We sell cleaning appliances to households that want hard floors and short-pile rugs cleaned daily while nobody is home.
We need a robot vacuum cleaner with a charging dock, and a beacon that keeps it out of chosen rooms.

1. Volume is 50,000 sets a year. Factory cost is to stay under 60 euros a set, with battery and mains adapter.
2. It must pass under furniture with 105 mm of clearance and be no more than 370 mm across, soft parts apart.
3. The robot may weigh 3.5 kg and the set 4 kg. One hand must be able to carry the robot.
4. It runs at 14.4 V and 24 W on average, for 1 hour on a charge, and recharges within 5 hours.
5. It drives at 0.2 m/s or more, and crosses rug edges 5 mm high.
6. It holds 0.25 litres of dirt (0.1 kg), is emptied without tools, and cleans along skirting boards.
7. It notices a touch on its front at 5 N or less, stops at stairs, and stops when lifted.
8. Users must be able to clear wound-up hair without tools.
9. It shines ultraviolet light on the floor as it cleans; our retailers ask for this.
10. It returns to the dock by itself, and charges even if it arrives 30 mm off to one side.
11. Mains is 230 V through Europlug sockets (4 mm pins, 19 mm apart). Dock and robot must both accept our range's 24 V, 1 A supply with its 5.5 x 2.1 mm plug. IEC 60335-2-2 applies.
12. The beacon runs on cells that any shop sells.
13. We are an appliance maker with a toolroom and assembly lines. Suppliers nearby do machining, casting, sheet metal, plastics, rubber, wire, printing and electronics.

The designer's answer:

**What 24 W and 105 mm allow**

The energy budget comes first. An hour at 24 W needs 24 Wh. The height limit means that brushes, battery and electronics can't simply be stacked. The load cases are a 3 kg robot on three points, a 5 mm rug edge, a bump at full speed, and a lift by the handle with a jerk (about 60 N).

| Choice | Taken | Rejected, and why |
|---|---|---|
| Picking up dirt | Two counter-rotating rollers, with a small fan for dust | Suction alone: a 132 x 5 mm slot at 20 m/s takes 13 l/s; at 1.5 kPa that is 20 W in the air, before fan and motor losses |
| Finding its way | Bump and turn, with infrared sensors | A scanning turret about 20 mm high on the 85 mm top uses up all 105 mm, and strains the cost aim |
| Battery | Twelve sub-C nickel-metal hydride cells | Four lithium cells save several hundred grams, but need cell protection and transport papers; the mass limit lets the cheaper pack in |
| Wheels | Sprung swinging arms | Fixed wheels lose grip when the body hangs on an edge, and can't report a lift |
| Dock contacts | One above the other on the nose | Side by side in the same width, each bar is under half as long, so a robot 30 mm off misses one |

The shafts deliver about 5.2 W at the rollers, 5 W at the fan, 2.3 W at the wheels and 0.4 W at the side brush. That is 13 W, or 22 W at 60 % motor and gear efficiency. Lamp and logic take the rest. The pack holds 14.4 V x 2.2 Ah = 31.7 Wh.

**A round body, filled from the middle**

The body has a radius of 160 mm and its axle lies 8 mm behind the centre, so it turns almost within its own outline. The battery (93 x 70 x 44 mm) lies in front and the brush head behind it, between the wheels. The bin fills the rear. A deck 59 to 62 mm above the floor covers battery and brushes and carries the main board. The top is at 85 mm, and a receiver window rises to 91 mm.

**Wheels that follow the floor**

Each arm pivots about its motor's axis, so the motor hardly moves. The arm is 55.2 mm long and drops 21 degrees, or 20 mm. A tension spring pulls with about 12 N (3 N wound in, and 0.45 N/mm over 20.6 mm) on a 24 mm lever, which gives 12 x 24 / 55.2 = 5 N at the tyre. When the robot is lifted, the arm drops and its horn works a switch.

Four stages of 34 to 12 teeth reduce 64 to 1. At 4,600 rpm the 66 mm wheel turns at 71 rpm, or 0.25 m/s. The 3 W motor gives 6.2 mN m, and so 0.26 N m at the wheel with 65 % gear efficiency, against the 0.15 N m rated. The drivers limit the peak to 0.3 N m, or 9 N per tyre. That loads the last gear's teeth with 0.3 / 0.0102 = 29 N.

The 5 mm steel axle runs in two sintered bushes. A 27 N shock, three times the wheel's load, acts 10.9 mm outside the middle of the outer bush and bends the axle to 24 MPa.

**A brush head that floats**

The 35 mm rollers must touch the floor, yet a 5 mm edge has to pass. The whole head therefore slides in two upright grooves, 1.5 mm down and 7.5 mm up, and its own weight presses it on the floor. A guard ramped at both ends lifts it over edges. One motor drives both rollers at 8 to 1, about 1,000 rpm.

For hair, the user takes out the bin, presses two thumb latches and pulls off the guard; rollers and end caps then drop out. A screw in the side brush and a pressed pin in the caster would need tools. The brush therefore snaps onto a stud, and the caster roller's pin snaps between sprung fingers, with a rib 0.3 mm from each end to keep it from creeping out of one side; both pull out by hand, and the pin slides out of its roller. The side brush sits at the front corner and reaches 47 mm past the body.

**Touch, stairs and docking**

The bumper covers 172 degrees and moves 4 mm on four posts, which stand in its slots. Two sprung levers return it and work the switches after about 1.8 mm. Six wall sensors look through the bumper. Four cliff sensors look down in front; the inner pair sits 20 mm ahead of the caster's contact, which leaves 80 ms at 0.25 m/s. The side brush sweeps under two of the four: a fan of tufts 8 mm wide passes the sensor's 9 mm at 0.95 m/s, and so can hide a drop for 18 ms. In reverse these four see nothing, so one more sensor stands behind each wheel, 74 mm past its contact, which leaves 0.3 s.

The dock's contact bars are 82 mm long and give 3 mm on two springs. Its 4 mm foot raises the caster and tilts the nose up by about 6 mm, so the bars stand higher than the nose contacts do on a level floor. Three coded beams guide the robot in.

**Materials and processes at 50,000 a year**

| Pieces | Material | Process | What it asks of the shape |
|---|---|---|---|
| Chassis, top, bumper, bin, hood, dock, beacon | ABS | Injection moulding | Draft, cored bosses, slides for side openings |
| Windows, buttons, light pipe | PC | Injection moulding | Infrared must pass the windows |
| Stepped gears, sliding and bearing pieces | Acetal | Injection moulding | Gates clear of running faces |
| Pinions, single gears, impeller | PA6 | Injection moulding | The same; slides for the neck of the side brush's stud |
| Tyres, bumper strips | Natural rubber | Rubber moulding | Tyres stretch 2.5 % over keyed rims |
| Axles, caster stem | Steel | Cold heading | Round or hexagonal steps |
| Fan contacts, dock bars, reflector | Bronze, brass, stainless steel | Stamping | One thickness, bend radii |

The volume carries the moulds. The cost aim favours repeats: one stepped gear serves in ten places, and one sensor board serves cliffs and walls. Motors, switches, battery, lamp, inverter, filter and tufted brushes are bought.

**Two-wire leads that can't be swapped harmfully**

Among the two-wire leads, motors, lamp and dock bars take one plug type, the 24 V inlets another, and the bump and drop switches a third. Ribbons have slack at the wheel arms, bumper and top. The top's leads plug in with the top held 90 mm up. The mains side stays in a bought, double-insulated adapter.

**Building and servicing it**

Wheel modules, brush head, bin, bumper and top are built as units. The arms are laid in from above, and their springs are hooked on while the wells are open; the covers follow. The head slides in from below and hangs on four washers. The top is screwed on from below. The battery lies behind a hatch with two screws, and the side brush snaps on from below.

**Check against the brief**

| Need | Verdict |
|---|---|
| Cost | Not costed; the sum has to be drawn up from quotes before release. Pack, simple navigation, brushed motors and shared pieces serve it |
| 105 mm high, 370 mm across | Met: 91 mm with the handle folded; 330 mm over contacts and latch |
| 3.5 kg and 4 kg | Met on estimate: 3.0 and 3.55 kg; to be weighed |
| One-hand carrying | To be tested with the 60 N jerk; a folding handle turns on two 3 mm steel pins |
| 14.4 V, 24 W, 1 hour | Met by calculation: 31.7 / 24 = 1.3 hours with a new pack |
| 5 hour charge | Met by calculation: 2.2 Ah x 1.2 / 0.75 A = 3.5 hours |
| 0.2 m/s | Met: 0.25 m/s |
| 5 mm rug edge | Not shown: caster roller and side brush hub must change first, as told below; then to be tested |
| 0.25 litres, no tools | Volume missed: the room is about 0.3 litres, but only about 0.1 of it lies below the mouth. Down there the whole bin has 147 cm² x 1.95 cm = 0.29 litres, too little for 0.25 beside the upright fan. A flat blower and the filter must move above the dirt; filling and draw are then to be tested. Emptying met: the bin pulls out by a latch |
| Skirting boards | To be tested. Alongside, the wall is 163 mm off, so the tufts need 163 - 90 = 73 mm from their axis, and more by the gap that the robot keeps from the wall. They have 78 mm, which allows a gap of 5 mm; whether the robot keeps to it and whether the tufts disturb two cliff sensors is to be tested, as is pick-up |
| Touch at 5 N | To be tested; estimated at 3.5 N |
| Stairs | To be tested ahead and in reverse, on dark floors too: four cliff sensors in front, and one behind each wheel |
| Stop when lifted | Met: springs drop both arms onto their switches; at full drop they still pull with 8 N, and the horns press the switches' leaves by 3 mm |
| Hair without tools | Met for both rollers; side brush and caster roller snap in and pull out by hand, and their hold is to be tested |
| Ultraviolet light | Met: a 1 W lamp behind a floor grille; no germ-killing dose is claimed. The controller puts it out as soon as a drop switch works, to spare the eyes of whoever turns the robot over |
| Docking 30 mm off | Contact met: the bars allow 40 mm; homing to be tested |
| Mains and 24 V plug | Met: Europlug adapter, sockets in dock and robot |
| IEC 60335-2-2 | To be tested |
| Beacon cells | Met: two AA. Whether the beacon's beam keeps the robot out of a room is to be tested |

The rug edge is the tightest point. With an estimated 8 N on it, the 22 mm caster roller needs 8 x 9.2 / 6 = 12 N of push on a hard 5 mm step. The tyres grip with about 13 N, and the brush head's drag can use up that small margin. A larger caster roller, or less weight on it, has to be worked out. The side brush's hub is also only 5 mm above the floor, which leaves no clearance over the edge, so it must sit higher.

Two more points stay open. The fan draws dust along but lifts little by itself, so pick-up hangs on the rollers until the new blower's draw is known. The greased wheel gear cases have no seals; one must be added where the axle leaves the lid.

**Too little room for dirt**

The flat blower and the filter above the dirt aren't yet in the model that follows. They hold up its release, because the brief asks for 0.25 litres. The blower's size and draw, and the air's way through the filter to it, have to be worked out.

design.py (build123d, millimetres) builds the pieces and their assembly, and ends with product, the parts list, where each made piece names the folder of its shop programs. Its other words: bodies: what moves as one, the first standing still; joins: how the copies of a body hold; joints: a tree, each at 0 in the pose drawn; stops: copies that meet at the end of a range; couples: gears, screws, belts and cables; followers: pushed along until they touch; rolls: how it runs on the floor; springs: their two ends; cables: drawn only; order: each copy with the way it comes from, and how far; show: about six seconds of the product at work; along: threaded on before the wire is fixed; beside: lies by the product; bends: pressed aside as the other moves; limbs: a latch, tab or flap that bends as part of its piece; yearly: how many are made in a year; spec: the ratings, loads, sizes and flows of such a product; drives: what moves each axis; tools: tool points with their payload. Part 1 of 4:

FILE: design.py
"""Floor vacuuming robot with its dock, beacon and adapter. The nose points to -y, the robot's left to +x."""
import functools
from math import acos, atan2, cos, degrees, dist, hypot, pi, radians, sin, sqrt, tan

from build123d import *


def polar(r, angle, centre=(0, 0)):
    return (centre[0] + r * cos(radians(angle)), centre[1] + r * sin(radians(angle)))


def both(*points):
    """Each point on the left side, then on the right."""
    return [(side * x, y) for x, y in points for side in (1, -1)]


def lean(height, draft=None):
    """What the draft takes off a wall of this height."""
    return height * tan(radians(draft or DRAFT))


# Mouldings and screws
DRAFT, WALL, THIN = 0.6, 3, 2
SHUT_OFF, ROOT = 3, 1  # the lean of an edge along which cavity and core shut; the radius in an inside corner
SCREW, PILOT, CLEAR, BOSS = 2.9, 2.3, 3.2, 6
SMALL_SCREW, SMALL_PILOT, SMALL_CLEAR, SMALL_BOSS = 2.2, 1.7, 2.5, 4.6
MOTOR_SCREW, MOTOR_CLEAR, WASHER_T, BOARD_T = 2.5, 2.7, 0.5, 1.6
PLAY, TIGHT, PUSH = 0.2, 0.08, 0.03  # running play; a press fit; a push fit for what is knurled, or shut in at both ends
SWITCH_SCREW, SWITCH_PILOT, BOSS_BORE = 1.9, 1.5, 6.4
NOSE = -90
SIDES = (1, -1)

# Body and top
BODY_R, FLOOR, SEAM, TOP = 160, 11.5, 77, 85
PLATE_T, SHELL_UNDER, RIB_UNDER = 2, 80.3, 78
TRIM_R, FACE_R = (142, 152.5), 132
TRIM_GATE, FACE_GATE, LENS_GATE = (0, sum(TRIM_R) / 2), (0, 90), (0, -4)
GATE_RELIEF, GATE_FLAT = 0.6, 0.4  # a gate's vestige lies in a pocket of the piece that faces it, or on a flat of its own edge
PANEL_AT, PANEL_R, RING_R = (0, -30), 65, 74
NECK = ((31, -92), (40, -128))
LENS_R, LENS_EDGE, LENS_LOW = 63.5, (62, -13.5), -26.5
BUTTON_D, BUTTON_CIRCLE, BUTTON_STEP = 23, 45, 53
BUTTON_TRAVEL, BUTTON_PLAY = 0.3, 0.3
BUTTONS = [polar(BUTTON_CIRCLE, 90 + k * BUTTON_STEP, PANEL_AT) for k in (-1, 0, 1)]
LIGHT_AT, LIGHT_D = (0, -13.5), 3.6
HANDLE_R, HANDLE_CHORD, HANDLE_T, HANDLE_SWING = (48.5, 64.5), -75, 7.6, 90
HANDLE_Y, HANDLE_Z = -37, TOP - HANDLE_T / 2
ISLAND_HALF, SCOOP_Y, SCOOP_R, SCOOP_DEPTH = 46.6, -83, 24, 6
EYE_Y, EYE_LENGTH, EYE_HALF, EYE_RISE = -107, 29.5, 16, 6
PANEL_UNDER, PANEL_ROOF, HANDLE_PIN_X = 75, 81.2, 39.5
PANEL_SCREWS = [polar(70, a, PANEL_AT) for a in (-10, 65, 115, 190, 240, 300)]
KEY_BOARD_Z, KEY_SCREWS, KEY_HEIGHT = 72.6, both((20, -15), (17, 20)), 4.3
EYE_BOARD_Z, EYE_BOARD_Y, EYE_SCREWS_X = 74, -121, 19
MIRROR_R, MIRROR_H, EYE_MIRROR = 3.5, 4.2, (0, -124.7, 89.2)
POST_TOP, POST_SEAT, WIRE_WAY = 72, 69.5, 62
DECK_POSTS, FLOOR_POSTS = [*both((42.6, -94.5)), (84, -18), (-86, -9.6)], both((104, 70))

# Bumper
BUMPER_ARC, BUMPER_Z = 86, (15, SEAM - 1.4)
BUMPER_TRAVEL, BUMPER_FLOAT = 4, 45  # it gives straight back, or up to this angle to either side
STRIP_ARC, STRIP_Z, STRIP_H, TOOTH_R, STRIP_TEETH = (2, 84), (32, 61), 8, 164.5, 21
BAND_ARC, BAND_Z, BAND_T = (3, 82), (41, 60), 1.4
NOSE_R, NOSE_Z, NOSE_PITCH, NOSE_WIRE = 165.5, (47, 66), 12, 2
BUMPER_IN, FLANGE_R, FLANGE_Z = 157.4, 150, BUMPER_Z[1] - THIN
WALL_EYES, WALL_EYE_Z, WALL_TUBE = (-66, -38, -12, 12, 38, 66), 51, 9
GUIDE_FRONT, GUIDE_END, GUIDE_D, GUIDE_TOP = (72, -122), (137, -18), 5, BUMPER_Z[1] + 0.3
BRACKET_Z, BRACKET_SCREWS = 43, both((13, -110))
LEVER_AT, LEVER_ARM, LEVER_Z, LEVER_T, LEVER_TIP = (24, -121.5), 30, 47.8, 5, 5
LEVER_SPRING_X, LEVER_SEAT_Y, BUMP_SWITCH = 50, -105, (35.5, -112.5)  # a switch trips after 1.8 of the bumper's 4 mm
SWITCH_SIZE, SWITCH_HOLES = (12.8, 6.5, 5.8), both((3.25, 1.25))  # snap switch of the D2F size

# Chassis
SKIRT_R, SKIRT_TOP, STEP_Y = 152.5, 26, -6
FLOOR_TOP, DECK = FLOOR + WALL, 59
DECK_TOP = DECK + WALL
PACK_SIZE, PACK_Y, POCKET = (93, 70, 44), -63, (95, 72)
POCKET_FRONT = PACK_Y - POCKET[1] / 2
HATCH_SCREWS = both((54, -68))
NICHE, NICHE_ROOF, LEAD_X, PACK_PLUG = (20, 45, -108), 32, 23.2, (14, 7, 10)
BAY_HALF, BAY_Y, LEDGE, REAR_RIBS, CHASSIS_ROOT = 90, (-23, 58), 5, (70, 95), 1.2
MAIN_Z, MAIN_SIZE, MAIN_Y, MAIN_SCREWS = 64, (156, 74), -52, both((42, -83), (70, -20))
CLIFF_R, CLIFF_ANGLES, CLIFF_SCREW, CLIFF_BORES, CLIFF_TOP = 143.5, (-71, -17, 17, 71), -8.5, (-1, 4), 23
BORES_MIDDLE = sum(CLIFF_BORES) / 2
REAR_CLIFF = (112, 82)  # one more sensor behind each wheel, for driving in reverse
LAMP_R, LAMP_ANGLE, LAMP_SCREW, LAMP_SEAT, LAMP_TOP, REFLECTOR_T = 120, 42, 14, 20, 28, 0.4
INVERTER_SIZE, INVERTER_Y, INVERTER_SCREW, INVERTER_SEAT = (38, 14, 10), -4, 28, 30.5
ROCKER_ANGLE, JACK_ANGLE, SOCKET_Z = -118, -131, 69
SOCKET_FACE = {ROCKER_ANGLE: 154.3, JACK_ANGLE: 160.5}

# Gears: 20 degree involute, pinions shifted out and wheels in
MODULE, PINION_TEETH, WHEEL_TEETH, SIDE_TEETH, SHIFT, BACKLASH = 0.6, 12, 34, 48, 0.3, 0.1
FACE, PINION_FACE, GEAR_STEP, GEAR_PIN, PIN_LENGTH, END_PLAY = 4, 5, 4.5, 2, 14, 0.15
LID_SEAT = GEAR_PIN + 0.09  # the case locates a pin; its seat in the lid steadies it and takes up the scatter of both mouldings
GEAR_LENGTH, STAGE = FACE + PINION_FACE, WHEEL_TEETH / PINION_TEETH
CENTRES = MODULE * (PINION_TEETH + WHEEL_TEETH) / 2
WHEEL_CENTRES = MODULE * (WHEEL_TEETH - 2 * SHIFT) + 0.05

# Motors: can diameter and length, shaft diameter and length, tail length, hole spacing, boss diameter
WHEEL_MOTOR = (24.4, 30.8, 2, 7.2, 8.5, 17, 6.4)
BRUSH_MOTOR = (27.7, 38, 2.3, 11.9, 0, 16, 10)
SIDE_MOTOR = (32, 19.5, 2, 7.3, 0, 17, 6.4)
FAN_MOTOR = (27.7, 32.6, 2.3, 13, 0, 16, 10)
SHAFT_FLAT = 0.4

# Wheel modules: the arm's z runs outward from the motor's face, its x to the axle
TYRE_D, TYRE_W, RIM_D, TYRE_LUGS, TYRE_STRETCH = 66, 18, 56, 20, 0.025
AXLE_Y, AXLE_Z, ARM_X, ARM_LENGTH, DROP = 8, TYRE_D / 2, 98, 4 * CENTRES, 21
PIVOT_Y = AXLE_Y - ARM_LENGTH
ARM_HALF, CASE_DEPTH, LID_T, FIRST_GEAR = 15.5, 21.6, 2.4, 2.6
ARM_PINS = [(k * CENTRES, 0) for k in (1, 2, 3)]
ARM_SCREWS = [(k * CENTRES, side * 12.7) for k in (0.5, 3.5) for side in SIDES]
SLEEVE_D, STUB_D, HORN_LENGTH, HORN_W, HORN_T, PEG_AT, PEG_D = 28.4, 8, 44, 6, 3, 24, 4.6
AXLE_D, AXLE_ENDS, AXLE_HEX, HEX_FROM, HUB_END, WHEEL_FROM = 5, (3, 39), 4.2, 31, 40.5, 26.5
BUSH_D, BUSH_L = 8, 6
WELL_X, WELL_Y, ROOF = (95.5, 126.5, 146), (-66, -32, 45.5), 69.5
COVER_SCREWS = [(112, -70), (103, 49.5), (131, 49.5)]
SPRING_X, SPRING_Z, ANCHOR_Y, HOOK_ROOM, DROP_SWITCH = 112.6, AXLE_Z + PEG_AT, 37, 4.1, (111.5, -25.6)
PEG_END, ANCHOR_TOP, ANCHOR_RIB = SPRING_X - HOOK_ROOM - ARM_X, SPRING_Z + HOOK_ROOM, 12
ARM_STOP_X, HORN_TAPER = 103.5, 35
ENCODER_Z, ENCODER_D, ENCODER_T, ENCODER_SOCKET, CAP_Z = -34.2, 23, 1.2, 8.3, (-22, -42.5)

# Caster
CASTER_Y, TRAIL, ROLLER_D, ROLLER_W, CUP_R, CUP_TOP, WELL_R, WELL_ROOF, STEM_D = -123, 6, 22, 14, 20.5, 26, 22, 32.5, 4
CASTER_PLAY = 0.5  # under the clip
CASTER_PIN, CASTER_THROAT = 21.5, 2.8  # the roller's 3 mm pin snaps in from below

# Side brush
SIDE_AT, SIDE_REACH, SIDE_TURN = (-90, -92), 78, -8
SIDE_SECOND = polar(MODULE * (PINION_TEETH + SIDE_TEETH) / 2, -30, SIDE_AT)
SIDE_FIRST = polar(CENTRES, 55, SIDE_SECOND)
SIDE_MOTOR_AT, SIDE_MOTOR_TURN = polar(CENTRES, 130, SIDE_FIRST), 40
SIDE_GEAR_Z, SIDE_LID_Z, SIDE_SCREWS = 15.4, 29.2, [(-108, -82), (-58, -106)]
SIDE_SQUARE, SIDE_HUB, SIDE_SEAT, SIDE_NECK = 6, (5, 8.7, 11.3), 7.5, 4

# Brush head: the gear case's x is the robot's y, its y the height
HEAD_X, HEAD_Y, HEAD_UNDER, HOOD_REAR, HOOD_WALL = (-80, 70), (-20.8, 58.3), 13, 51.5, 2.2
BRUSH_D, BEATER_Y, SQUARE = 35, 35.5, 4
BRUSH_Z, HOOD_ROOF, HOOD_SLOPE = BRUSH_D / 2, BRUSH_D + 1 + HOOD_WALL, (23, 44)
ROLLERS = [(0, BRUSH_Z), (BEATER_Y, BRUSH_Z)]
STEP_GEARS = [(BEATER_Y / 2 + s * WHEEL_CENTRES / 2, BRUSH_Z + sqrt(CENTRES ** 2 - ((BEATER_Y - WHEEL_CENTRES) / 2) ** 2)) for s in (-1, 1)]
IDLER_AT = polar(WHEEL_CENTRES, 96, STEP_GEARS[0])
BRUSH_MOTOR_AT, BRUSH_MOTOR_TURN = polar(CENTRES, 15, IDLER_AT), 105
BRUSH_CASE_DEPTH, BRUSH_WHEELS_Z, SOCKET_GEAR_Z = 12.6, 11.4, 2.7
BRUSH_PIN_Z, IDLER_PIN_Z, IDLER_PIN = 0.7, 4.7, 10
BRUSH_LID_SCREWS = [(BEATER_Y / 2, 7.5), (-7.5, 35), (35, 43)]
END_SCREWS = [(-15, 35), (52, 46)]
GUARD_BARS, ROLLER_X, SHAFT_X, MOUTH = (-30, 20), (-71, 61), (-77.3, 73), (-70, 60, 36, 48.5)
CAP_W, CAP_FLANGE = 11, 1.2
# The head floats in two upright grooves. Its weight presses the rollers on the floor and may bend them by the drop; fully lifted it is flush with the chassis
HEAD_LIFT, HEAD_DROP, HANGER_SEAT = DECK - HOOD_REAR, 1.5, DECK + 1.5
HOOD_POSTS, HANGER_TOP = [(-66, 4), (-66, 49), (12, 4), (52, 49)], HANGER_SEAT + HEAD_DROP
RAIL_Y, RAIL_Z, RAIL_T, RAIL_TIP, GROOVE_X = BEATER_Y / 2, (15, 50), 3, 92.3, 93.4
# The guard is a sled, ramped at both ends, on two detents in front and two thumb latches behind
GUARD_UNDER, GUARD_TOP, GUARD_FLAT, LIP_T = 4, 6, (-7.7, 43.2), 1
GUARD_LATCH_W, GUARD_LATCH_Z, GUARD_BARB = 10, (24, 32), 0.7
DETENTS, DETENT_W, DETENT_Z = (HEAD_X[0] + 4.5, HEAD_X[1] - 4.5), 6, (18.2, 21)

# Bin and fan
BIN_HALF, BIN_FRONT, BIN_TOP, BIN_WALL, PARTITION_Y = 89.4, 59.8, 74.5, 2.6, 102
BIN_FLOOR, LID_TOP, BIN_CORNER = FLOOR_TOP + THIN, BIN_TOP + THIN, 2.2
FAN_AT, IMPELLER_D, BLADES, INLET_D, FAN_DECK_Z, FAN_SEAT_Z = (-25.5, 128.9), 46, 9, 26, 28.5, 38
FAN_SCREWS, FAN_COVER_SCREWS = both((62, 114)), both((79, 112), (52.5, 139.5))
DECK_LEDGE, CEMENT, PARTITION_BACK = 0.9, 0.1, PARTITION_Y + 2.1
FILTER_SIZE, FILTER_Z = (100, 10, 46), 28.8
SNAP_Y, SNAP_Z, SNAP_W, BARB = 76, 59.5, 5, 0.5
VENTS, VENT_Z = [s * x for x in range(14, 71, 7) for s in SIDES], (17.5, 26.5)
LATCH_W, LATCH_T, LATCH_ROOT, LATCH_FLOOR, LATCH_SWING = 16, 2.3, 110, 71.5, 3.5
STUDS, WIPER_SCREWS, WIPER_Z, WIPER_T = both((36, 108.3)), both((36, 133.6)), 79.2, 0.4

# Dock: its x runs along the wall, its y into it; the tower's own z points forward
DOCK_AT, DOCK_TURN = (289, 86.5), -11.5
FOOT_T, FOOT_CORNERS, FOOT_R, RAMP = 4, ((93, 2), (117.5, -132)), 36, 24
TOWER_HALF, TOWER_TOP, TOWER_DEPTH, SHOULDER_R, TOWER_ROUND, CROWN_R = (91, 87), 141.5, 44, 42, 38, 500
DOCK_BAND, DOCK_BAND_RISE, DOCK_WINDOW = 48, 2, ((35, 88), (44.5, 150))
BARS, BAR_LENGTH, BAR_FRONT, BAR_T, BAR_TRAVEL = ((76, 12), (54, 8)), 88, 53, 0.4, 3
TOWER_WALL, DOCK_SCREWS, DOCK_CUP = 2.2, both((40, 12), (58, 100)), 24
DOCK_SPRINGS, DOCK_SEAT, DOCK_JACK = both((30, 64.5)), 26, (24, 33, 8)
PLUG_BAY, DOCK_FEET, FEET_T, DOCK_LIFT = (85, 22, 15), both((66, -10), (66, -102)), 2.2, 0.4
DOCK_BOARD_Y, DOCK_BOARD_Z, DOCK_BOARD_SCREWS = 106, 18, both((26, 106))
BEAM_PITCH, BEAM_Y, MASK_HALF, MASK_Y, MASK_TOP = 9, 111.5, 22.3, (106.2, 115.8), 38

# Beacon and adapter
BEACON_AT, BEACON_TURN = (213.5, -108.5), -35
BEACON_R, WAIST_R, WAIST_Z, BEACON_HEAD_R, BEACON_HEAD_Z, BEACON_TOP, BEACON_SWITCH_Z = 43, 24.5, 70, 30.5, 106, 123, 24
BEACON_POSTS, BEACON_BOARD_Z, HOLDER_SIZE = [(0, 14.5), (0, -14.5)], 94, (32, 16, 58)
BASE_SCREWS, BASE_SEAT, DOOR_SIZE, DOOR_CATCH = both((35.5, 0)), 3, (39, 52), 15
FENCE_AT, FENCE_Y, FENCE_TOP, HALO_MIRROR = (9.5, 7), (-17, 10.5), 115, BEACON_TOP - 2.3
ADAPTER_AT, ADAPTER_TURN, ADAPTER_SIZE = (257, 5), 35, (72, 27, 42)
PLUG_AT, PLUG_TURN = (349, -7), -18


# ---------------------------------------------------------------- sketches and features

def discs(d, *at):
    with BuildSketch() as s:
        with Locations(*(at or [(0, 0)])):
            Circle(d / 2)
    return s.sketch


def polygon(points, r=0):
    if sum(a[0] * b[1] - b[0] * a[1] for a, b in zip(points, [*points[1:], points[0]])) < 0:
        points = points[::-1]
    with BuildSketch() as s:
        Polygon(*points, align=None)
        if r:
            fillet(s.vertices(), r)
    return s.sketch


def rect(x0, x1, y0, y1, r=0):
    return polygon([(x0, y0), (x1, y0), (x1, y1), (x0, y1)], r)


def centred(w, h, at=(0, 0), r=0):
    return rect(at[0] - w / 2, at[0] + w / 2, at[1] - h / 2, at[1] + h / 2, r)


def outline(*steps):
    """A closed outline. A step is a corner, or a pair: a point on an arc and the arc's end."""
    edges, here = [], steps[0]
    for step in steps[1:]:
        arc = isinstance(step[0], tuple)
        edges.append(Edge.make_three_point_arc(here, *step) if arc else Edge.make_line(here, step))
        here = step[1] if arc else step
    if dist(here, steps[0]) > 1e-6:
        edges.append(Edge.make_line(here, steps[0]))
    face = Face(Wire(edges))
    return Sketch([face if face.normal_at().Z > 0 else -face])


def belt(*rounds):
    """The taut outline round circles (centre, radius), given anticlockwise."""
    ways = [degrees(atan2(b[1] - a[1], b[0] - a[0]) - acos((ra - rb) / dist(a, b))) for (a, ra), (b, rb) in zip(rounds, [*rounds[1:], rounds[0]])]
    steps = []
    for k, (centre, r) in enumerate(rounds):
        sweep = (ways[k] - ways[k - 1]) % 360
        steps += [polar(r, ways[k - 1], centre), (polar(r, ways[k - 1] + sweep / 2, centre), polar(r, ways[k], centre))]
    return outline(*steps)


def slot(a, b, d):
    return belt((a, d / 2), (b, d / 2))


def sector(r0, r1, a0, a1, centre=(0, 0)):
    at = lambda r, a: polar(r, a, centre)
    return outline(at(r0, a0), at(r1, a0), (at(r1, (a0 + a1) / 2), at(r1, a1)), at(r0, a1), (at(r0, (a0 + a1) / 2), at(r0, a0)))


def rounded(sketch, r, which=lambda corner: True):
    with BuildSketch() as s:
        add(sketch)
        fillet([v for v in s.vertices() if which(v)], r)
    return s.sketch


def grown(sketch, by):
    with BuildSketch() as s:
        add(sketch)
        offset(amount=by, kind=Kind.INTERSECTION)
    return s.sketch


def faces_of(sketch):
    return [face for part in (sketch if isinstance(sketch, list) else [sketch]) for face in part.faces()]


def drawn(sketch, z0, z1, draft=DRAFT):
    """Prisms from the sketch at z0 that narrow by the draft toward z1."""
    prisms = []
    for face in faces_of(sketch):
        prism = Solid.extrude(face if face.normal_at().Z > 0 else -face, (0, 0, z1 - z0))
        if draft:
            walls = [f for f in prism.faces() if abs(f.normal_at().Z) < 0.5]
            prism = prism.draft(walls, Plane((0, 0, 0), z_dir=(0, 0, z1 - z0)), draft)
        prisms.append(prism.moved(Pos(0, 0, z0)))
    return prisms


def pad(sketch, z0, z1, draft=DRAFT, on=Plane.XY, mode=Mode.ADD):
    add([on.location * prism for prism in drawn(sketch, z0, z1, draft)], mode=mode)


def pocket(sketch, z0, z1, draft=DRAFT, on=Plane.XY):
    pad(sketch, z0, z1, draft, on, Mode.SUBTRACT)


def level(shape, z):
    """The edges that lie at this height."""
    return [e for e in shape.edges() if all(abs((e @ t).Z - z) < 1e-4 for t in (0, 0.5, 1))]


def blunt(solid, z, r):
    return solid.fillet(r, level(solid, z))


def hollow(sketch, z0, z1, r=ROOT, draft=DRAFT):
    """Pockets whose floors are rounded into their walls."""
    add([blunt(prism, z1, r) for prism in drawn(sketch, z0, z1, draft)], mode=Mode.SUBTRACT)


def rooted(sketch, z0, z1, r=ROOT, draft=DRAFT):
    """Prisms whose roots run out in a radius, each on a thin sole that sinks into the wall under it."""
    prisms = []
    for face in faces_of(sketch):
        sole = drawn(grown(face, r + 0.1), z0, z0 + (0.5 if z1 < z0 else -0.5), 0)[0]
        joined = drawn(face, z0, z1, draft)[0] + sole
        shelf = max((f for f in joined.faces() if len(level(f, z0)) == len(f.edges())), key=lambda f: len(f.edges()))
        prisms.append(joined.fillet(r, shelf.inner_wires()[0].edges()))
    return prisms


def holes(d, at, z0, z1, on=Plane.XY):
    pocket(discs(d, *at), z0, z1, 0, on)


def pilots(d, at, mouth, floor):
    """Cored holes for tapping screws."""
    pocket(discs(d + 0.06 * (abs(floor - mouth) > 8), *at), mouth, floor, DRAFT * (abs(floor - mouth) > 3))


def seats(d, at, mouth, floor):
    """Blind seats for bushes: a chamfer and a drafted lead-in, then a short straight grip."""
    way, r = (1 if mouth > floor else -1), d / 2
    grip, neck = floor + way * min(2.8, abs(mouth - floor) - 0.8), mouth - way * 0.3
    wide = r + lean(abs(neck - grip))
    add([spun([(0, floor), (r, floor), (r, grip), (wide, neck), (wide + 0.3, mouth), (0, mouth)], at=centre) for centre in at], mode=Mode.SUBTRACT)


def pin_seat(d, at, mouth, floor, back):
    """A blind, chamfered seat for a pin's end; a long boss is cored from behind."""
    way, r = (1 if mouth > floor else -1), d / 2
    add(spun([(0, mouth), (r + 0.2, mouth), (r, mouth - way * 0.2), (r, floor), (0, floor)], at=at), mode=Mode.SUBTRACT)
    if abs(floor - back) > 3:
        pocket(discs(2.4, at), back, floor - way * 1.2)


def spun(profile, start=0, end=360, at=(0, 0)):
    """A profile of (radius, height) revolved about an upright axis."""
    face = (polygon(profile) if isinstance(profile, list) else profile).face()
    return Pos(*at) * Rot(0, 0, start) * Solid.revolve(Plane.XZ * face, end - start, Axis.Z)


def around(count, start=0):
    return [Rot(0, 0, start + k * 360 / count) for k in range(count)]


def on_rim(r, angle, z=0):
    """A place on a circle about the body's axis, the angle counted from the nose: x runs along the rim, -y outward."""
    return Rot(0, 0, angle) * Pos(0, -r, z)


def piece(make):
    return functools.cache(make)


# ---------------------------------------------------------------- top

def horseshoe(gap=0):
    (x0, y0), (x1, y1) = NECK
    neck = polygon([(x0 + gap, y0), (x1 + gap, y1), (x1 + gap, -BODY_R), (-x1 - gap, -BODY_R), (-x1 - gap, y1), (-x0 - gap, y0)])
    with BuildSketch() as s:
        Circle(FACE_R - gap)
        add([*faces_of(discs(2 * (RING_R + gap), PANEL_AT)), neck.face()], mode=Mode.SUBTRACT)
        fillet([v for v in s.vertices() if v.Y < y0], 6 - gap)
    return s.sketch


def lens(gap=0):
    x, y = LENS_EDGE
    below = outline((-x - gap, y + gap), ((0, LENS_LOW + gap), (x + gap, y + gap)), (BODY_R, BODY_R), (-BODY_R, BODY_R))
    with BuildSketch() as s:
        add(discs(2 * (LENS_R - gap), PANEL_AT))
        add(below, mode=Mode.INTERSECT)
        fillet(s.vertices().sort_by(Axis.Y)[:2], 1)
    return s.sketch


def eye_outline(inset=0):
    with BuildSketch() as s:
        with Locations((0, EYE_Y)):
            Ellipse(EYE_HALF - inset, EYE_LENGTH - inset)
        add(rect(-BODY_R, BODY_R, EYE_Y - inset, 0), mode=Mode.SUBTRACT)
    return s.sketch


@piece
def make_top_shell():
    bed, roof = TOP - PLATE_T, TOP - WALL
    with BuildPart() as p:
        add(spun(outline((0, SHELL_UNDER), (FACE_R + 2.2, SHELL_UNDER), (FACE_R + 2.4, roof), (TRIM_R[0] - 2.4, roof), (TRIM_R[0] - 2.2, SHELL_UNDER),
                         (BODY_R - 4.5, SHELL_UNDER), ((BODY_R - 3.1, SEAM + 2.4), (BODY_R - 2.4, SEAM)), (BODY_R, SEAM),
                         ((BODY_R - 1.9, TOP - 2.7), (TRIM_R[1] + 1.2, TOP)), (0, TOP))))
        pocket([horseshoe(), discs(2 * TRIM_R[1]) - discs(2 * TRIM_R[0])], TOP, bed, 0)
        # Gate pockets, ribs, collar and bosses
        holes(8, [TRIM_GATE, FACE_GATE], bed, bed - GATE_RELIEF)
        pad([*[sector(104, 105.4, a + 2, b - 2) for a, b in ((-37, WIRE_WAY), (WIRE_WAY, 180 - WIRE_WAY), (180 - WIRE_WAY, 217))], *[Rot(0, 0, a) * rect(70, FACE_R, -0.7, 0.7) for a in (20, 50, 78, 102, 130, 160)]], SHELL_UNDER, RIB_UNDER, 0)
        pad(discs(2 * PANEL_R + 6.4, PANEL_AT), SHELL_UNDER, SEAM)
        pad(discs(SMALL_BOSS, *PANEL_SCREWS), SHELL_UNDER, SEAM)
        pocket(discs(2 * PANEL_R + 0.8, PANEL_AT), TOP, SEAM)
        pilots(SMALL_PILOT, PANEL_SCREWS, SEAM, bed)
        posts = DECK_POSTS + FLOOR_POSTS
        pad(discs(BOSS + 0.2, *posts), SHELL_UNDER, POST_TOP)
        pilots(PILOT, posts, POST_TOP, SHELL_UNDER + 0.7)
        pocket(eye_outline(-0.15), TOP, bed, 0)
        pocket(eye_outline(3), bed, SHELL_UNDER, 0)
        eye_screws = both((EYE_SCREWS_X, EYE_BOARD_Y))
        pad(discs(SMALL_BOSS, *eye_screws), SHELL_UNDER, EYE_BOARD_Z + BOARD_T)
        pilots(SMALL_PILOT, eye_screws, EYE_BOARD_Z + BOARD_T, bed)
        pad([centred(7, 9, at, 1) for at in WIPER_SCREWS], roof, WIPER_Z, 0)
        pad([centred(5, 1.2, (x, y + 3.7)) for x, y in WIPER_SCREWS], WIPER_Z, WIPER_Z - 0.8, 0)
        pilots(SMALL_PILOT, WIPER_SCREWS, WIPER_Z, TOP - 1)
    return p.part


@piece
def make_face_plate():
    with BuildPart() as p:
        pad(horseshoe(PLAY), TOP - PLATE_T, TOP, 0)
        chamfer(p.faces().sort_by(Axis.Z)[-1].edges(), 0.3)
    return p.part


@piece
def make_trim_ring():
    with BuildPart() as p:
        pad(discs(2 * (TRIM_R[1] - PLAY)) - discs(2 * (TRIM_R[0] + PLAY)), TOP - PLATE_T, TOP, 0)
        chamfer(p.faces().sort_by(Axis.Z)[-1].edges(), 0.3)
    return p.part


def island(inset=0):
    """The part of the panel that stands level with the top: behind the handle, and inside its bow."""
    rear = discs(2 * (PANEL_R - 0.1 - inset), PANEL_AT) & rect(-BODY_R, BODY_R, HANDLE_Y + HANDLE_T / 2 + inset, BODY_R)
    front = discs(2 * (HANDLE_R[0] - 0.4 - inset), PANEL_AT) & rect(inset - ISLAND_HALF, ISLAND_HALF - inset, HANDLE_CHORD + 0.5 + inset, PANEL_AT[1] + 5)
    return rear + rounded(front, 15 - inset, lambda v: v.Y < HANDLE_Y - 20)


def scoop(grow=0):
    r = (SCOOP_R ** 2 + SCOOP_DEPTH ** 2) / (2 * SCOOP_DEPTH)
    return Pos(0, SCOOP_Y, TOP - SCOOP_DEPTH + r) * Rot(0, 90, 0) * Solid.make_sphere(r + grow)


def panel_room(inset=THIN):
    return drawn(island(inset), PANEL_UNDER, PANEL_ROOF)[0] - scoop(inset)


def handle_pins(x0, x1, d):
    return [Solid.make_cylinder(d / 2, x1 - x0, Plane((s * x0, HANDLE_Y, HANDLE_Z), z_dir=(s, 0, 0))) for s in SIDES]


@piece
def make_control_panel():
    with BuildPart() as p:
        pad(discs(2 * RING_R - 1, PANEL_AT), PANEL_UNDER, SEAM, 0)
        add(drawn(island(), SEAM, TOP)[0] - scoop())
        add(panel_room(), mode=Mode.SUBTRACT)
        pocket(lens(), TOP, TOP - PLATE_T + 0.2, 0)
        holes(BUTTON_D, BUTTONS, TOP, PANEL_UNDER)
        holes(LIGHT_D, [LIGHT_AT], TOP, PANEL_UNDER)
        # Gate pocket, pin bearings, handle rest and board bosses
        holes(5, [LENS_GATE], TOP, TOP - PLATE_T + 0.2 - GATE_RELIEF)
        pad([centred(8, 6.4, (s * (HANDLE_PIN_X + 2), HANDLE_Y)) for s in SIDES], PANEL_ROOF, HANDLE_Z - 3.2, 0)
        add(handle_pins(HANDLE_PIN_X - 0.3, HANDLE_R[0], 3 + PLAY), mode=Mode.SUBTRACT)
        pad(centred(10, 4, (0, PANEL_AT[1] - HANDLE_R[1] + 2.5)), SEAM, TOP - HANDLE_T, 0)
        pad(discs(SMALL_BOSS, *KEY_SCREWS), PANEL_ROOF, KEY_BOARD_Z + BOARD_T)
        pilots(SMALL_PILOT, KEY_SCREWS, KEY_BOARD_Z + BOARD_T, PANEL_ROOF)
        holes(SMALL_CLEAR, PANEL_SCREWS, PANEL_UNDER, SEAM)
    return p.part


@piece
def make_button_plate():
    with BuildPart() as p:
        pad(lens(0.15), TOP - PLATE_T + 0.2, TOP, 0)
        holes(BUTTON_D, BUTTONS, TOP, PANEL_UNDER)
        holes(LIGHT_D + PLAY, [LIGHT_AT], TOP, PANEL_UNDER)
    return p.part


@piece
def make_button():
    r, foot, flange = BUTTON_D / 2 - PLAY, KEY_BOARD_Z + BOARD_T + KEY_HEIGHT, PANEL_ROOF - BUTTON_PLAY
    with BuildPart() as p:
        add(spun(outline((0, foot), (1.5, foot), (1.7, TOP - 0.8), (r - 1.7, TOP - 1.3), (r - 1.5, flange - 1.2), (r + 1.5, flange - 1.2), (r + 1.5, flange),
                         (r, flange), (r - 0.1, TOP + 0.1), (r - 0.5, TOP + 0.5), ((r / 2, TOP + 1), (0.5, TOP + 1.2)), (0, TOP + 1.2))))
    return p.part


@piece
def make_light_pipe():
    r = (LIGHT_D - 0.1) / 2
    with BuildPart() as p:
        add(spun([(0, SEAM), (r - 0.2, SEAM), (r, PANEL_ROOF - 1.2), (r + 1, PANEL_ROOF - 1.2), (r + 1, PANEL_ROOF), (r, PANEL_ROOF), (r, TOP - 1), (r - 0.2, TOP), (0, TOP)]))
    return p.part


def bow(inset, end):
    inside = rounded(discs(2 * (HANDLE_R[0] + inset), PANEL_AT) & rect(-BODY_R, BODY_R, HANDLE_CHORD - inset, BODY_R), 15 + inset, lambda v: v.Y < HANDLE_Y - 10)
    return (discs(2 * (HANDLE_R[1] - inset), PANEL_AT) - inside) & rect(-BODY_R, BODY_R, -BODY_R, end)


@piece
def make_handle():
    r = HANDLE_T / 2
    with BuildPart() as p:
        pad(bow(0, PANEL_AT[1] - 1), HANDLE_Z, TOP, 1)
        pad(bow(0, PANEL_AT[1] - 1), HANDLE_Z, TOP - HANDLE_T, 1)
        fillet(p.faces().sort_by(Axis.Z)[-1].edges(), 0.8)
        pad(outline((-BODY_R, HANDLE_Z - 2 * r), (HANDLE_Y, HANDLE_Z - 2 * r), (HANDLE_Y, HANDLE_Z - r), ((HANDLE_Y + r - 0.1, HANDLE_Z), (HANDLE_Y, HANDLE_Z + r)),
                    (HANDLE_Y, HANDLE_Z + 2 * r), (-BODY_R, HANDLE_Z + 2 * r)), -BODY_R, BODY_R, 0, Plane.YZ, Mode.INTERSECT)
        pocket(bow(WALL, HANDLE_Y - r), TOP - HANDLE_T, TOP - WALL, 1)
        add(handle_pins(HANDLE_PIN_X, PANEL_R, 3 - PUSH), mode=Mode.SUBTRACT)  # the pins are shut in between panel and top shell
    return p.part


def eye_dome(inset=0):
    """A dome that rises from the top at the rear to a round nose."""
    rows = [(0, 1, 0.8), (0.2, 0.97, 2.6), (0.4, 0.9, 4.8), (0.6, 0.78, EYE_RISE), (0.78, 0.6, 5.4), (0.9, 0.41, 3.8), (0.98, 0.17, 1.4)]
    sections = []
    for along, wide, high in rows:
        y = EYE_Y - inset - along * (EYE_LENGTH - 2.2 * inset)
        sections.append(Wire(Edge.make_ellipse(wide * (EYE_HALF - 0.2 - 1.4 * inset), high + 0.5 - min(inset, high * 0.6), Plane((0, y, TOP - 0.5), (1, 0, 0), (0, -1, 0)))))
    return Solid.make_loft(sections)


@piece
def make_receiver_window():
    x, y, z = EYE_MIRROR
    with BuildPart() as p:
        add(eye_dome() & drawn(centred(400, 400), TOP - 0.2, TOP + 20, 0)[0])
        pad(eye_outline(), TOP - PLATE_T, TOP, 0)
        # Hollow and seat for the cone mirror
        add(spun(outline((0, TOP - PLATE_T), (7.2, TOP - PLATE_T), ((6.4, TOP + 1.2), (4.4, z - 0.5)), (0, z - 0.5)), at=(x, y)), mode=Mode.SUBTRACT)
        holes(2 * MIRROR_R + PLAY, [(x, y)], z - 0.5, z)
    return p.part


@piece
def make_cone_mirror():
    """A plated 45 degree cone that hangs from z = 0: it turns level light from all round down to the receiver, or the beacon's halo outward"""
    tip = 0.25
    with BuildPart() as p:
        add(spun([(0, 0), (MIRROR_R, 0), (MIRROR_R, MIRROR_R - tip - MIRROR_H), (tip, -MIRROR_H), (0, -MIRROR_H)]))
        pocket(rect(MIRROR_R - GATE_FLAT, 2 * MIRROR_R, -MIRROR_R, MIRROR_R), 0, -MIRROR_H, 0)
    return p.part


# ---------------------------------------------------------------- bumper

def bumper_inside(z):
    return BUMPER_IN - lean(z - BUMPER_Z[0])


def bumper_ports():
    """The holes for the nose contacts and two openings for each wall sensor, parted by a web that reaches the window band; all are drawn to the front."""
    ports = []
    for angle in WALL_EYES:
        x, y = polar(BODY_R - 1.5, NOSE + angle)
        reach = 2.2 / cos(radians(angle)) + 4 * abs(sin(radians(angle)))
        wide = 4.4 * cos(radians(angle)) + 2.8 * abs(sin(radians(angle)))
        ports += drawn([centred(wide, 3.6, (x, WALL_EYE_Z + bore - BORES_MIDDLE)) for bore in CLIFF_BORES], reach - y, -reach - y, 1)
    legs = [(0, z + s * NOSE_PITCH / 2) for z in NOSE_Z for s in SIDES]
    return [Plane.XZ.location * port for port in ports + drawn(discs(NOSE_WIRE + 0.1, *legs), BODY_R + 1, BODY_R - 4, 0)]


def guide_slot(at):
    """A fan-shaped slot, whose point centres the bumper on its post."""
    x, y = at
    ends = [polar(BUMPER_TRAVEL, NOSE + k * BUMPER_FLOAT, at) for k in (-1, 0, 1)]
    return belt(*[(centre, GUIDE_D / 2 + PLAY) for centre in (at, *ends)]) & rect(x - 9, x + 9, y - BUMPER_TRAVEL - GUIDE_D / 2, y + GUIDE_D / 2)


@piece
def make_bumper():
    low, high = BUMPER_Z
    with BuildPart() as p:
        add(spun([(BUMPER_IN, low), (BUMPER_IN + 1.2, low), (BODY_R, low + 9), (BODY_R, high), (FLANGE_R, high), (FLANGE_R, FLANGE_Z), (bumper_inside(FLANGE_Z), FLANGE_Z)],
                 NOSE - BUMPER_ARC - 2, NOSE + BUMPER_ARC + 2))
        end = polar(BODY_R, NOSE + BUMPER_ARC)[1]
        pad(rect(-200, 200, -200, end), high, low, mode=Mode.INTERSECT)
        # Slotted guide lugs and sensor sockets
        (fx, fy), (ex, ey) = GUIDE_FRONT, GUIDE_END
        pad([r for s in SIDES for r in (slot((s * fx, fy - 2), (s * (fx + 2), fy - 6), 17), rect(*sorted((s * (ex - 9), s * (FLANGE_R + 2))), ey - 11, ey + 6, 2))], FLANGE_Z, high, 0)
        pocket([guide_slot(at) for at in both(GUIDE_FRONT, GUIDE_END)], FLANGE_Z, high, 0)
        pad([on_rim(FLANGE_R + 4.3, a) * centred(1.9, 7.6, (s * 4.2, 0)) for a in WALL_EYES for s in SIDES], FLANGE_Z, WALL_EYE_Z - 4)
        add(bumper_ports(), mode=Mode.SUBTRACT)
        pad([centred(NOSE_WIRE + 1, NOSE_PITCH - 2 * NOSE_BEND, (0, z)) for z in NOSE_Z], BODY_R - 1, NOSE_R - NOSE_WIRE, 2, Plane.XZ)  # shoulders behind the contacts
    return p.part


@piece
def make_window_band():
    with BuildPart() as p:
        add(spun(rect(BODY_R, BODY_R + BAND_T, *BAND_Z), NOSE - (BAND_ARC[1] - BAND_ARC[0]) / 2, NOSE + (BAND_ARC[1] - BAND_ARC[0]) / 2))
    return p.part


@piece
def make_toothed_strip():
    arc = STRIP_ARC[1] - STRIP_ARC[0]
    tooth = outline((-2.8, 0), (-2.2, -2.4), ((0, BODY_R + 1 - TOOTH_R), (2.2, -2.4)), (2.8, 0))
    with BuildPart() as p:
        pad(sector(BODY_R, BODY_R + 2, NOSE - arc / 2, NOSE + arc / 2), 0, STRIP_H, 0)
        pad([on_rim(BODY_R + 1, arc * ((k + 0.5) / STRIP_TEETH - 0.5)) * tooth for k in range(STRIP_TEETH)], 0, STRIP_H, 0)
    return p.part


NOSE_LEG, NOSE_BEND = 8, 2.5


@piece
def make_nose_contact():
    """A wire staple; its back stands along z and its legs point to +y."""
    half = NOSE_PITCH / 2
    with BuildPart() as p:
        with BuildLine():
            FilletPolyline((0, NOSE_LEG + NOSE_BEND, -half), (0, 0, -half), (0, 0, half), (0, NOSE_LEG + NOSE_BEND, half), radius=NOSE_BEND)
        with BuildSketch(Plane((0, NOSE_LEG + NOSE_BEND, -half), z_dir=(0, -1, 0))):
            Circle(NOSE_WIRE / 2)
        sweep()
    return p.part


# ---------------------------------------------------------------- dock

def tower_outline(inset=0):
    low, high = TOWER_HALF
    with BuildSketch() as s:
        add(polygon([(-low - 0.5, -20), (low + 0.5, -20), (high - 0.5, TOWER_TOP + 20), (-high + 0.5, TOWER_TOP + 20)]))
        add(discs(2 * CROWN_R, (0, TOWER_TOP - CROWN_R)), mode=Mode.INTERSECT)
        fillet([v for v in s.vertices() if v.Y > 0], SHOULDER_R)
        if inset:
            offset(amount=-inset, kind=Kind.INTERSECTION)
    return s.sketch


@functools.cache
def tower(inset=0):
    """The tower's rounded body, so far inside its skin."""
    body = drawn(tower_outline(inset), 0, TOWER_DEPTH - inset, 1)[0]
    body = body.fillet(TOWER_ROUND - inset, [e for e in body.faces().sort_by(Axis.Z)[-1].edges() if e.center().Y > -10])
    return body


def dock_window_outline(inset=0):
    (x0, y0), (x1, y1) = DOCK_WINDOW
    return polygon([(-x0 + inset, y0 + inset), (x0 - inset, y0 + inset), (x1 - inset, y1), (-x1 + inset, y1)], 4)


DOCK_WINDOW_T, DOCK_INSIDE = 1.6, TOWER_DEPTH - TOWER_WALL


def foot_relief():
    """At the tower's open foot the inside leans as far as the core needs to shut on the cavity"""
    return drawn(tower_outline(TOWER_WALL - 0.2), 0, 7, SHUT_OFF)[0] & drawn(rect(-200, 200, -200, FOOT_T + 3), 0, 8)[0]


@piece
def make_dock_front():
    with BuildPart() as p:
        add(tower())
        add(tower(-DOCK_BAND_RISE) & drawn(rect(-DOCK_BAND - 0.5, DOCK_BAND + 0.5, -10, 200), 0, 60)[0])
        add((drawn(dock_window_outline(), 3, 60, 0)[0] - tower(DOCK_WINDOW_T - DOCK_BAND_RISE)), mode=Mode.SUBTRACT)
        add([tower(TOWER_WALL), foot_relief()], mode=Mode.SUBTRACT)
        pad(rect(-200, 200, FOOT_T, 200), 0, 100, mode=Mode.INTERSECT)
        pocket([centred(BAR_LENGTH + 0.8, h + 1, (0, y), 2.5) for y, h in BARS], TOWER_DEPTH + DOCK_BAND_RISE, DOCK_INSIDE - 1)
        # Cord notch, beam opening and screw bosses
        pocket(centred(20, 4, (TOWER_HALF[0], DOCK_JACK[1])), 0, 3, 0)
        pocket(rect(-30, 30, DOCK_WINDOW[0][1] + 6, 118, 4), TOWER_DEPTH + DOCK_BAND_RISE, DOCK_CUP, 1)
        pad(discs(BOSS, *DOCK_SCREWS), DOCK_INSIDE + 0.2, DOCK_CUP + WALL)
        pilots(PILOT, DOCK_SCREWS, DOCK_CUP + WALL, DOCK_INSIDE - 0.5)
    return p.part


@piece
def make_dock_window():
    with BuildPart() as p:
        add(tower(-DOCK_BAND_RISE))
        pad(dock_window_outline(PLAY), 3 + PLAY, 60, 0, mode=Mode.INTERSECT)
        add(tower(DOCK_WINDOW_T - DOCK_BAND_RISE), mode=Mode.SUBTRACT)
    return p.part


def plug_bay(end, wall=0):
    """A trough whose inner end takes the socket; cavity and core shut along its leaning sides."""
    (x, y, z), (wide, deep) = DOCK_JACK, PLUG_BAY[1:]
    sides = drawn(rect(0, 2 * BODY_R, y - wide / 2 - wall, y + wide / 2 + wall), -THIN, deep + wall, SHUT_OFF)[0]
    sides = sides.fillet(ROOT + wall, sides.edges().filter_by(Axis.X).group_by(Axis.Z)[-1])
    return sides & drawn(rect(x - wall, end, y - wide, y + wide), -THIN, deep + 2 * wall + 1)[0]


def jack_hole(length=2 * THIN):
    x, y, z = DOCK_JACK
    return Solid.make_cylinder(4.1, length, Plane((x - THIN, y, z), z_dir=(1, 0, 0)))


@piece
def make_dock_back():
    low, high = DOCK_SCREWS[:2], DOCK_SCREWS[2:]
    with BuildPart() as p:
        pad([tower_outline(), tower_outline(-DOCK_BAND_RISE) & rect(-DOCK_BAND - 0.5, DOCK_BAND + 0.5, -10, 200)], 0, -THIN, 0)
        # The plug lies in a bay, and its cord leaves at the side
        add(plug_bay(PLUG_BAY[0], THIN))
        fillet([e for e in level(p.part, 0) if 0 < e.center().X < PLUG_BAY[0] + 0.5 and abs(e.center().Y - DOCK_JACK[1]) < PLUG_BAY[1]], ROOT)
        pad(tower_outline(TOWER_WALL + PLAY) - tower_outline(TOWER_WALL + PLAY + 1.4), 0, 2.5, 0)
        pad(rect(-200, 200, FOOT_T, 200), -THIN, DOCK_INSIDE, 0, mode=Mode.INTERSECT)
        for at, end in ((low, DOCK_CUP), (high, DOCK_CUP + WALL)):
            pad(discs(11.6, *at), 0, end, 1)
            pocket(discs(7.8, *at), -THIN, end - THIN, 1)
        holes(CLEAR, DOCK_SCREWS, 0, DOCK_INSIDE)
        pad(discs(9, *DOCK_SPRINGS), 0, DOCK_SEAT, 1)
        pocket(discs(5.6, *DOCK_SPRINGS), -THIN, DOCK_SEAT - THIN, 1)
        pad(discs(4, *DOCK_SPRINGS), DOCK_SEAT, DOCK_INSIDE - THIN - 3 - BAR_TRAVEL, 1)
        pad(discs(BOSS, *DOCK_BOARD_SCREWS), 0, DOCK_BOARD_Z)
        pilots(PILOT, DOCK_BOARD_SCREWS, DOCK_BOARD_Z, 0)
        add([plug_bay(BODY_R), jack_hole()], mode=Mode.SUBTRACT)
    return p.part


def foot_lugs():
    return [centred(12, WALL, (x, -DOCK_CUP - WALL / 2)) for x, y in DOCK_SCREWS[:2]]


def foot_lug_holes():
    return [Plane.XZ.location * hole for hole in drawn(discs(CLEAR, *DOCK_SCREWS[:2]), DOCK_CUP - 1, DOCK_CUP + WALL + 1, 0)]


@piece
def make_dock_foot():
    (x0, y0), (x1, y1) = FOOT_CORNERS
    with BuildSketch() as plan:
        add(polygon([(-x0, y0), (-x1, y1), (x1, y1), (x0, y0)]))
        fillet(plan.vertices().group_by(Axis.Y)[0], FOOT_R)
        fillet(plan.vertices().group_by(Axis.Y)[-1], 2)
    with BuildPart() as p:
        pad(plan.sketch, 0, FOOT_T, 12)
        pocket(outline((y1 - 1, 1), ((y1 + RAMP / 2, FOOT_T - 0.7), (y1 + RAMP, FOOT_T)), (y1 + RAMP, 2 * FOOT_T), (y1 - 1, 2 * FOOT_T)), -200, 200, 0, Plane.YZ)
        # Pockets underneath and lugs for the tower
        pocket([centred(42, 34, (x, y), 3) for x in (-66, -22, 22, 66) for y in (-20, -56, -92)], 0, FEET_T - DOCK_LIFT, 0)
        pad(foot_lugs(), FOOT_T, DOCK_SCREWS[0][1] + 4.5)
        add(foot_lug_holes(), mode=Mode.SUBTRACT)
    return p.part


BAR_SHEET, BAR_LEG, BAR_BEND = BAR_LENGTH - 6, 8.5, 0.8
# A bar slips over its rib and snaps on four barbs; its 2.8 mm tab takes a push-on terminal
BAR_CATCHES, BAR_WINDOW, BAR_WINDOW_AT, BAR_BARB = (-28, 28), (4, 2), 6.3, 0.35
BAR_LEAD, BAR_TAB, BARB_UNDER = 12, (2.8, 20), BAR_FRONT - BAR_WINDOW_AT - BAR_WINDOW[1] / 2 + 0.1


def barb_windows():
    """The openings in the carrier's plate under the barbs."""
    return [centred(BAR_WINDOW[0] + 0.2, 2, (x, y + s * (h / 2 + 0.15))) for y, h in BARS for s in SIDES for x in BAR_CATCHES]


@piece
def make_bar_carrier():
    face = BAR_FRONT - BAR_T
    with BuildPart() as p:
        pad(rect(-BAR_LENGTH / 2 - 3, BAR_LENGTH / 2 + 3, BARS[1][0] - 8, BARS[0][0] + 9, 3), DOCK_INSIDE, DOCK_INSIDE - THIN, 0)
        pad([centred(BAR_LENGTH, h - 2 * BAR_T - 0.1, (0, y), 2.2) for y, h in BARS], DOCK_INSIDE, face)
        fillet([e for e in level(p.part, DOCK_INSIDE) if abs(e.center().X) < BAR_LENGTH / 2 + 1 and BARS[1][0] - 7 < e.center().Y < BARS[0][0] + 8], 0.35)
        chamfer(p.faces().filter_by(Plane.XY).group_by(Axis.Z)[-1].edges(), 0.7)
        hollow([centred(BAR_LENGTH - 3.6, h - 4.2, (0, y), 1.4) for y, h in BARS], DOCK_INSIDE - THIN, face - 1.8)
        pad(discs(4, *DOCK_SPRINGS), DOCK_INSIDE - THIN, DOCK_INSIDE - THIN - 3, 1)
        # Barbs and slots for the tabs
        pocket(barb_windows(), DOCK_INSIDE - THIN, BARB_UNDER, SHUT_OFF)
        for y, h in BARS:
            root, tip = h / 2 - BAR_T - 0.3, h / 2 - BAR_T + BAR_BARB
            barb = [(root, BARB_UNDER), (tip, BARB_UNDER), (tip, BARB_UNDER + 0.4), (root, BARB_UNDER + 1.8)]
            for x in BAR_CATCHES:
                pad([polygon([(y + s * u, z) for u, z in barb]) for s in SIDES], x - 1.5, x + 1.5, 0, Plane.YZ)
            pocket(centred(BAR_TAB[0] + 0.8, 1.3, (BAR_LEAD, y - h / 2 + BAR_T + 0.05 - 0.65)), DOCK_INSIDE + 1, DOCK_INSIDE - THIN, 0)
    return p.part

def contact_bar(height):
    """A channel along x that clips over its rib; its face looks to -z."""
    half = height / 2
    with BuildPart() as p:
        pad(rect(-half, half, 0, 2 * BAR_LEG, BAR_BEND + BAR_T) - rect(BAR_T - half, half - BAR_T, BAR_T, 3 * BAR_LEG, BAR_BEND) - rect(-height, height, BAR_LEG, 4 * BAR_LEG),
            -BAR_SHEET / 2, BAR_SHEET / 2, 0, Plane.YZ)
        pad(centred(BAR_TAB[0], BAR_T, (BAR_LEAD, half - BAR_T / 2)), BAR_LEG, BAR_TAB[1], 0)
        pocket([centred(*BAR_WINDOW, (x, BAR_WINDOW_AT), PLAY) for x in BAR_CATCHES], -height, height, 0, Plane.XZ)
    return p.part


@piece
def make_upper_bar():
    return contact_bar(BARS[0][1])


@piece
def make_lower_bar():
    return contact_bar(BARS[1][1])


@piece
def make_beam_mask():
    """A cell for each emitter. The slit makes a centre beam of 4 degrees to each side, and the outer cells light from there to 40 degrees"""
    (y0, y1), foot, wall = MASK_Y, DOCK_BOARD_Z + BOARD_T, 1.3
    cells = [(-MASK_HALF + wall, -BEAM_PITCH / 2 - wall / 2), (-BEAM_PITCH / 2 + wall / 2, BEAM_PITCH / 2 - wall / 2), (BEAM_PITCH / 2 + wall / 2, MASK_HALF - wall)]
    ways = [(-BEAM_PITCH - 11, -BEAM_PITCH - 1), (-1, 1), (BEAM_PITCH + 1, BEAM_PITCH + 11)]
    with BuildPart() as p:
        pad(rect(-MASK_HALF, MASK_HALF, y0, y1, 1), foot, MASK_TOP)
        pad([slot((x, y), (x * 0.9, BEAM_Y), 7) for x, y in DOCK_BOARD_SCREWS], foot, foot + 1.5, 0)
        hollow([rect(a, b, y0 + wall, y1 - wall, ROOT) for a, b in cells], foot, MASK_TOP - wall, 0.6)
        pocket([rect(a, b, y0 + wall + ROOT, y1 - wall - ROOT) for a, b in ways], MASK_TOP - wall, MASK_TOP, 0)
        holes(CLEAR, DOCK_BOARD_SCREWS, foot, foot + 1.5)
    return p.part


# ---------------------------------------------------------------- beacon

def beacon_cone(inset=0):
    r, w = BEACON_R - inset, WAIST_R - inset
    return spun(outline((0, 0), (r, 0), (r - 0.3, 6), ((r - 11.4, 36), (w, WAIST_Z - inset)), (0, WAIST_Z - inset)))


def beacon_port():
    return Plane.XZ.location * drawn(centred(8, 5, (0, BEACON_SWITCH_Z)), BEACON_R, BEACON_R - 12, 1)[0]


@piece
def make_beacon_cone():
    with BuildPart() as p:
        add(beacon_cone())
        add(blunt(beacon_cone(THIN), WAIST_Z - THIN, 1.5), mode=Mode.SUBTRACT)
        add(beacon_port(), mode=Mode.SUBTRACT)
        pad(discs(2 * WAIST_R - 10) - discs(2 * WAIST_R - 13), WAIST_Z, WAIST_Z + 1, 0)
        # Bosses for the base
        bosses = [discs(SMALL_BOSS + 0.4, (x, y)) + rect(*sorted((x, x * 1.3)), -0.9, 0.9) for x, y in BASE_SCREWS]
        add([boss & beacon_cone(1) for boss in drawn(bosses, 30, BASE_SEAT + THIN)])
        pilots(SMALL_PILOT, BASE_SCREWS, BASE_SEAT + THIN, BASE_SEAT + 10.5)
        holes(CLEAR, BEACON_POSTS, WAIST_Z - 5, WAIST_Z)
        holes(6, [(0, 0)], WAIST_Z - 5, WAIST_Z)
    return p.part


def beacon_head(inset=0):
    r, w = BEACON_HEAD_R - inset, WAIST_R - inset
    return spun(outline((0, WAIST_Z + 1.3 * inset), (w, WAIST_Z + 1.3 * inset), ((w + 2.2, WAIST_Z + 19), (r, BEACON_HEAD_Z - 1.5)), (r + 0.03, BEACON_HEAD_Z), (0, BEACON_HEAD_Z)))


@piece
def make_beacon_head():
    with BuildPart() as p:
        add(beacon_head())
        add(blunt(beacon_head(THIN), WAIST_Z + 1.3 * THIN, ROOT), mode=Mode.SUBTRACT)
        # Seat, bosses and wire way
        pocket(discs(2 * WAIST_R - 9.7) - discs(2 * WAIST_R - 13.3), WAIST_Z, WAIST_Z + 1.1, 0)
        pad(discs(BOSS, *BEACON_POSTS), WAIST_Z + THIN, BEACON_BOARD_Z)
        pilots(PILOT, BEACON_POSTS, WAIST_Z, WAIST_Z + 11)
        pilots(PILOT, BEACON_POSTS, BEACON_BOARD_Z, BEACON_BOARD_Z - 9)
        holes(6, [(0, 0)], WAIST_Z, WAIST_Z + 5)
    return p.part


@piece
def make_beacon_cap():
    r, z, top = BEACON_HEAD_R, BEACON_HEAD_Z, BEACON_TOP
    with BuildPart() as p:
        add(spun(outline((r - 2.8, z - 2.5), (r - 2.7, z), (r, z), (r - 0.03, z + 1.2), ((r - 1.2, z + 6), (r - 6, z + 11)), ((12.8, top - 1.5), (0.5, top)), (0, top), (0, top - THIN), (0.5, top - THIN),
                         ((12.3, top - 3.4), (r - 7.2, z + 9.2)), ((r - 4.7, z + 5.6), (r - 4.1, z + 1)), (r - 4, z - 2.5))))
        pad(discs(2 * MIRROR_R + 2.6), top - 1, HALO_MIRROR - 0.5, 0)  # seat for the cone mirror
        holes(2 * MIRROR_R + PLAY, [(0, 0)], HALO_MIRROR - 0.5, HALO_MIRROR)
    return p.part


@piece
def make_beacon_base():
    """The cell holder lies face down over the door's opening"""
    (w, d, h), (wide, long), r = HOLDER_SIZE, DOOR_SIZE, BEACON_R - THIN - 0.3
    with BuildPart() as p:
        pad(discs(2 * r) & rect(-BEACON_R, BEACON_R, -BEACON_R, r - GATE_FLAT), 0, THIN, 0)
        pad(discs(8.6, *BASE_SCREWS), THIN, BASE_SEAT + THIN, 2)
        pocket(discs(5.2, *BASE_SCREWS), 0, BASE_SEAT, 2)
        holes(SMALL_CLEAR, BASE_SCREWS, 0, BASE_SEAT + THIN)
        pad(centred(w + 3.6, h + 3.6, r=1.6) - centred(w + 2 * PLAY, h + 2 * PLAY) - centred(2 * w, long + 2 * PLAY), THIN, THIN + 3, 0)
        pad([centred(1.8, 14, (s * (wide / 2 + PLAY + 0.9), 0)) for s in SIDES], THIN, DOOR_CATCH)
        pad([centred(3.6, 8, at, 0.8) for at in both((wide / 2 + 0.5, -18), (wide / 2 + 0.5, 18))], THIN, THIN + 1.5, 0)  # the door rests on these
        pocket(centred(wide + 2 * PLAY, long + 2 * PLAY, r=2), 0, THIN, 0)
    return p.part


DOOR_TONGUE_W = 8


@piece
def make_cell_door():
    """Two tongues with ramped barbs hold it; a fingernail in the notch pulls it off"""
    wide, long = DOOR_SIZE
    face, tip, z = wide / 2 - 0.1, wide / 2 + PLAY + lean(DOOR_CATCH - THIN) + BARB, DOOR_CATCH
    barb = [(face - 0.5, z - 0.2), (face, z - 0.2), (tip, z + 0.35), (tip, z + 0.9), (face - lean(z), z + 2.6), (face - 0.5, z + 2.6)]
    with BuildPart() as p:
        pad(rect(-wide / 2, wide / 2, GATE_FLAT - long / 2, long / 2, 2) - centred(12, 5, (0, long / 2), 1.5), 0, THIN, 0)
        pad([centred(1.4, DOOR_TONGUE_W + 2, (s * (face - 0.7), 0)) for s in SIDES], THIN, z + 3)
        pad([polygon([(s * u, v) for u, v in barb]) for s in SIDES], -DOOR_TONGUE_W / 2, DOOR_TONGUE_W / 2, 0, Plane.XZ)
    return p.part


def fence_slit():
    return drawn(centred(4.4, 6, (FENCE_AT[0], FENCE_Y[0])), BEACON_BOARD_Z + BOARD_T, FENCE_TOP - 2, SHUT_OFF)[0]


@piece
def make_fence_hood():
    """It covers the fence emitter, which shines through the upright slit in its front"""
    x, (y0, y1), foot, wall = FENCE_AT[0], FENCE_Y, BEACON_BOARD_Z + BOARD_T, 1.3
    with BuildPart() as p:
        pad(rect(x - 4.9, x + 4.9, y0, y1, 1.5), foot, FENCE_TOP)
        pad(slot(BEACON_POSTS[1], (x - 4.9, BEACON_POSTS[1][1] + 2), 7), foot, foot + 1.5, 0)
        hollow(rect(x - 4.9 + wall, x + 4.9 - wall, y0 + wall, y1 - wall, ROOT), foot, FENCE_TOP - wall, 0.6)
        add(fence_slit(), mode=Mode.SUBTRACT)
        holes(CLEAR, BEACON_POSTS[1:], foot, foot + 1.5)
    return p.part
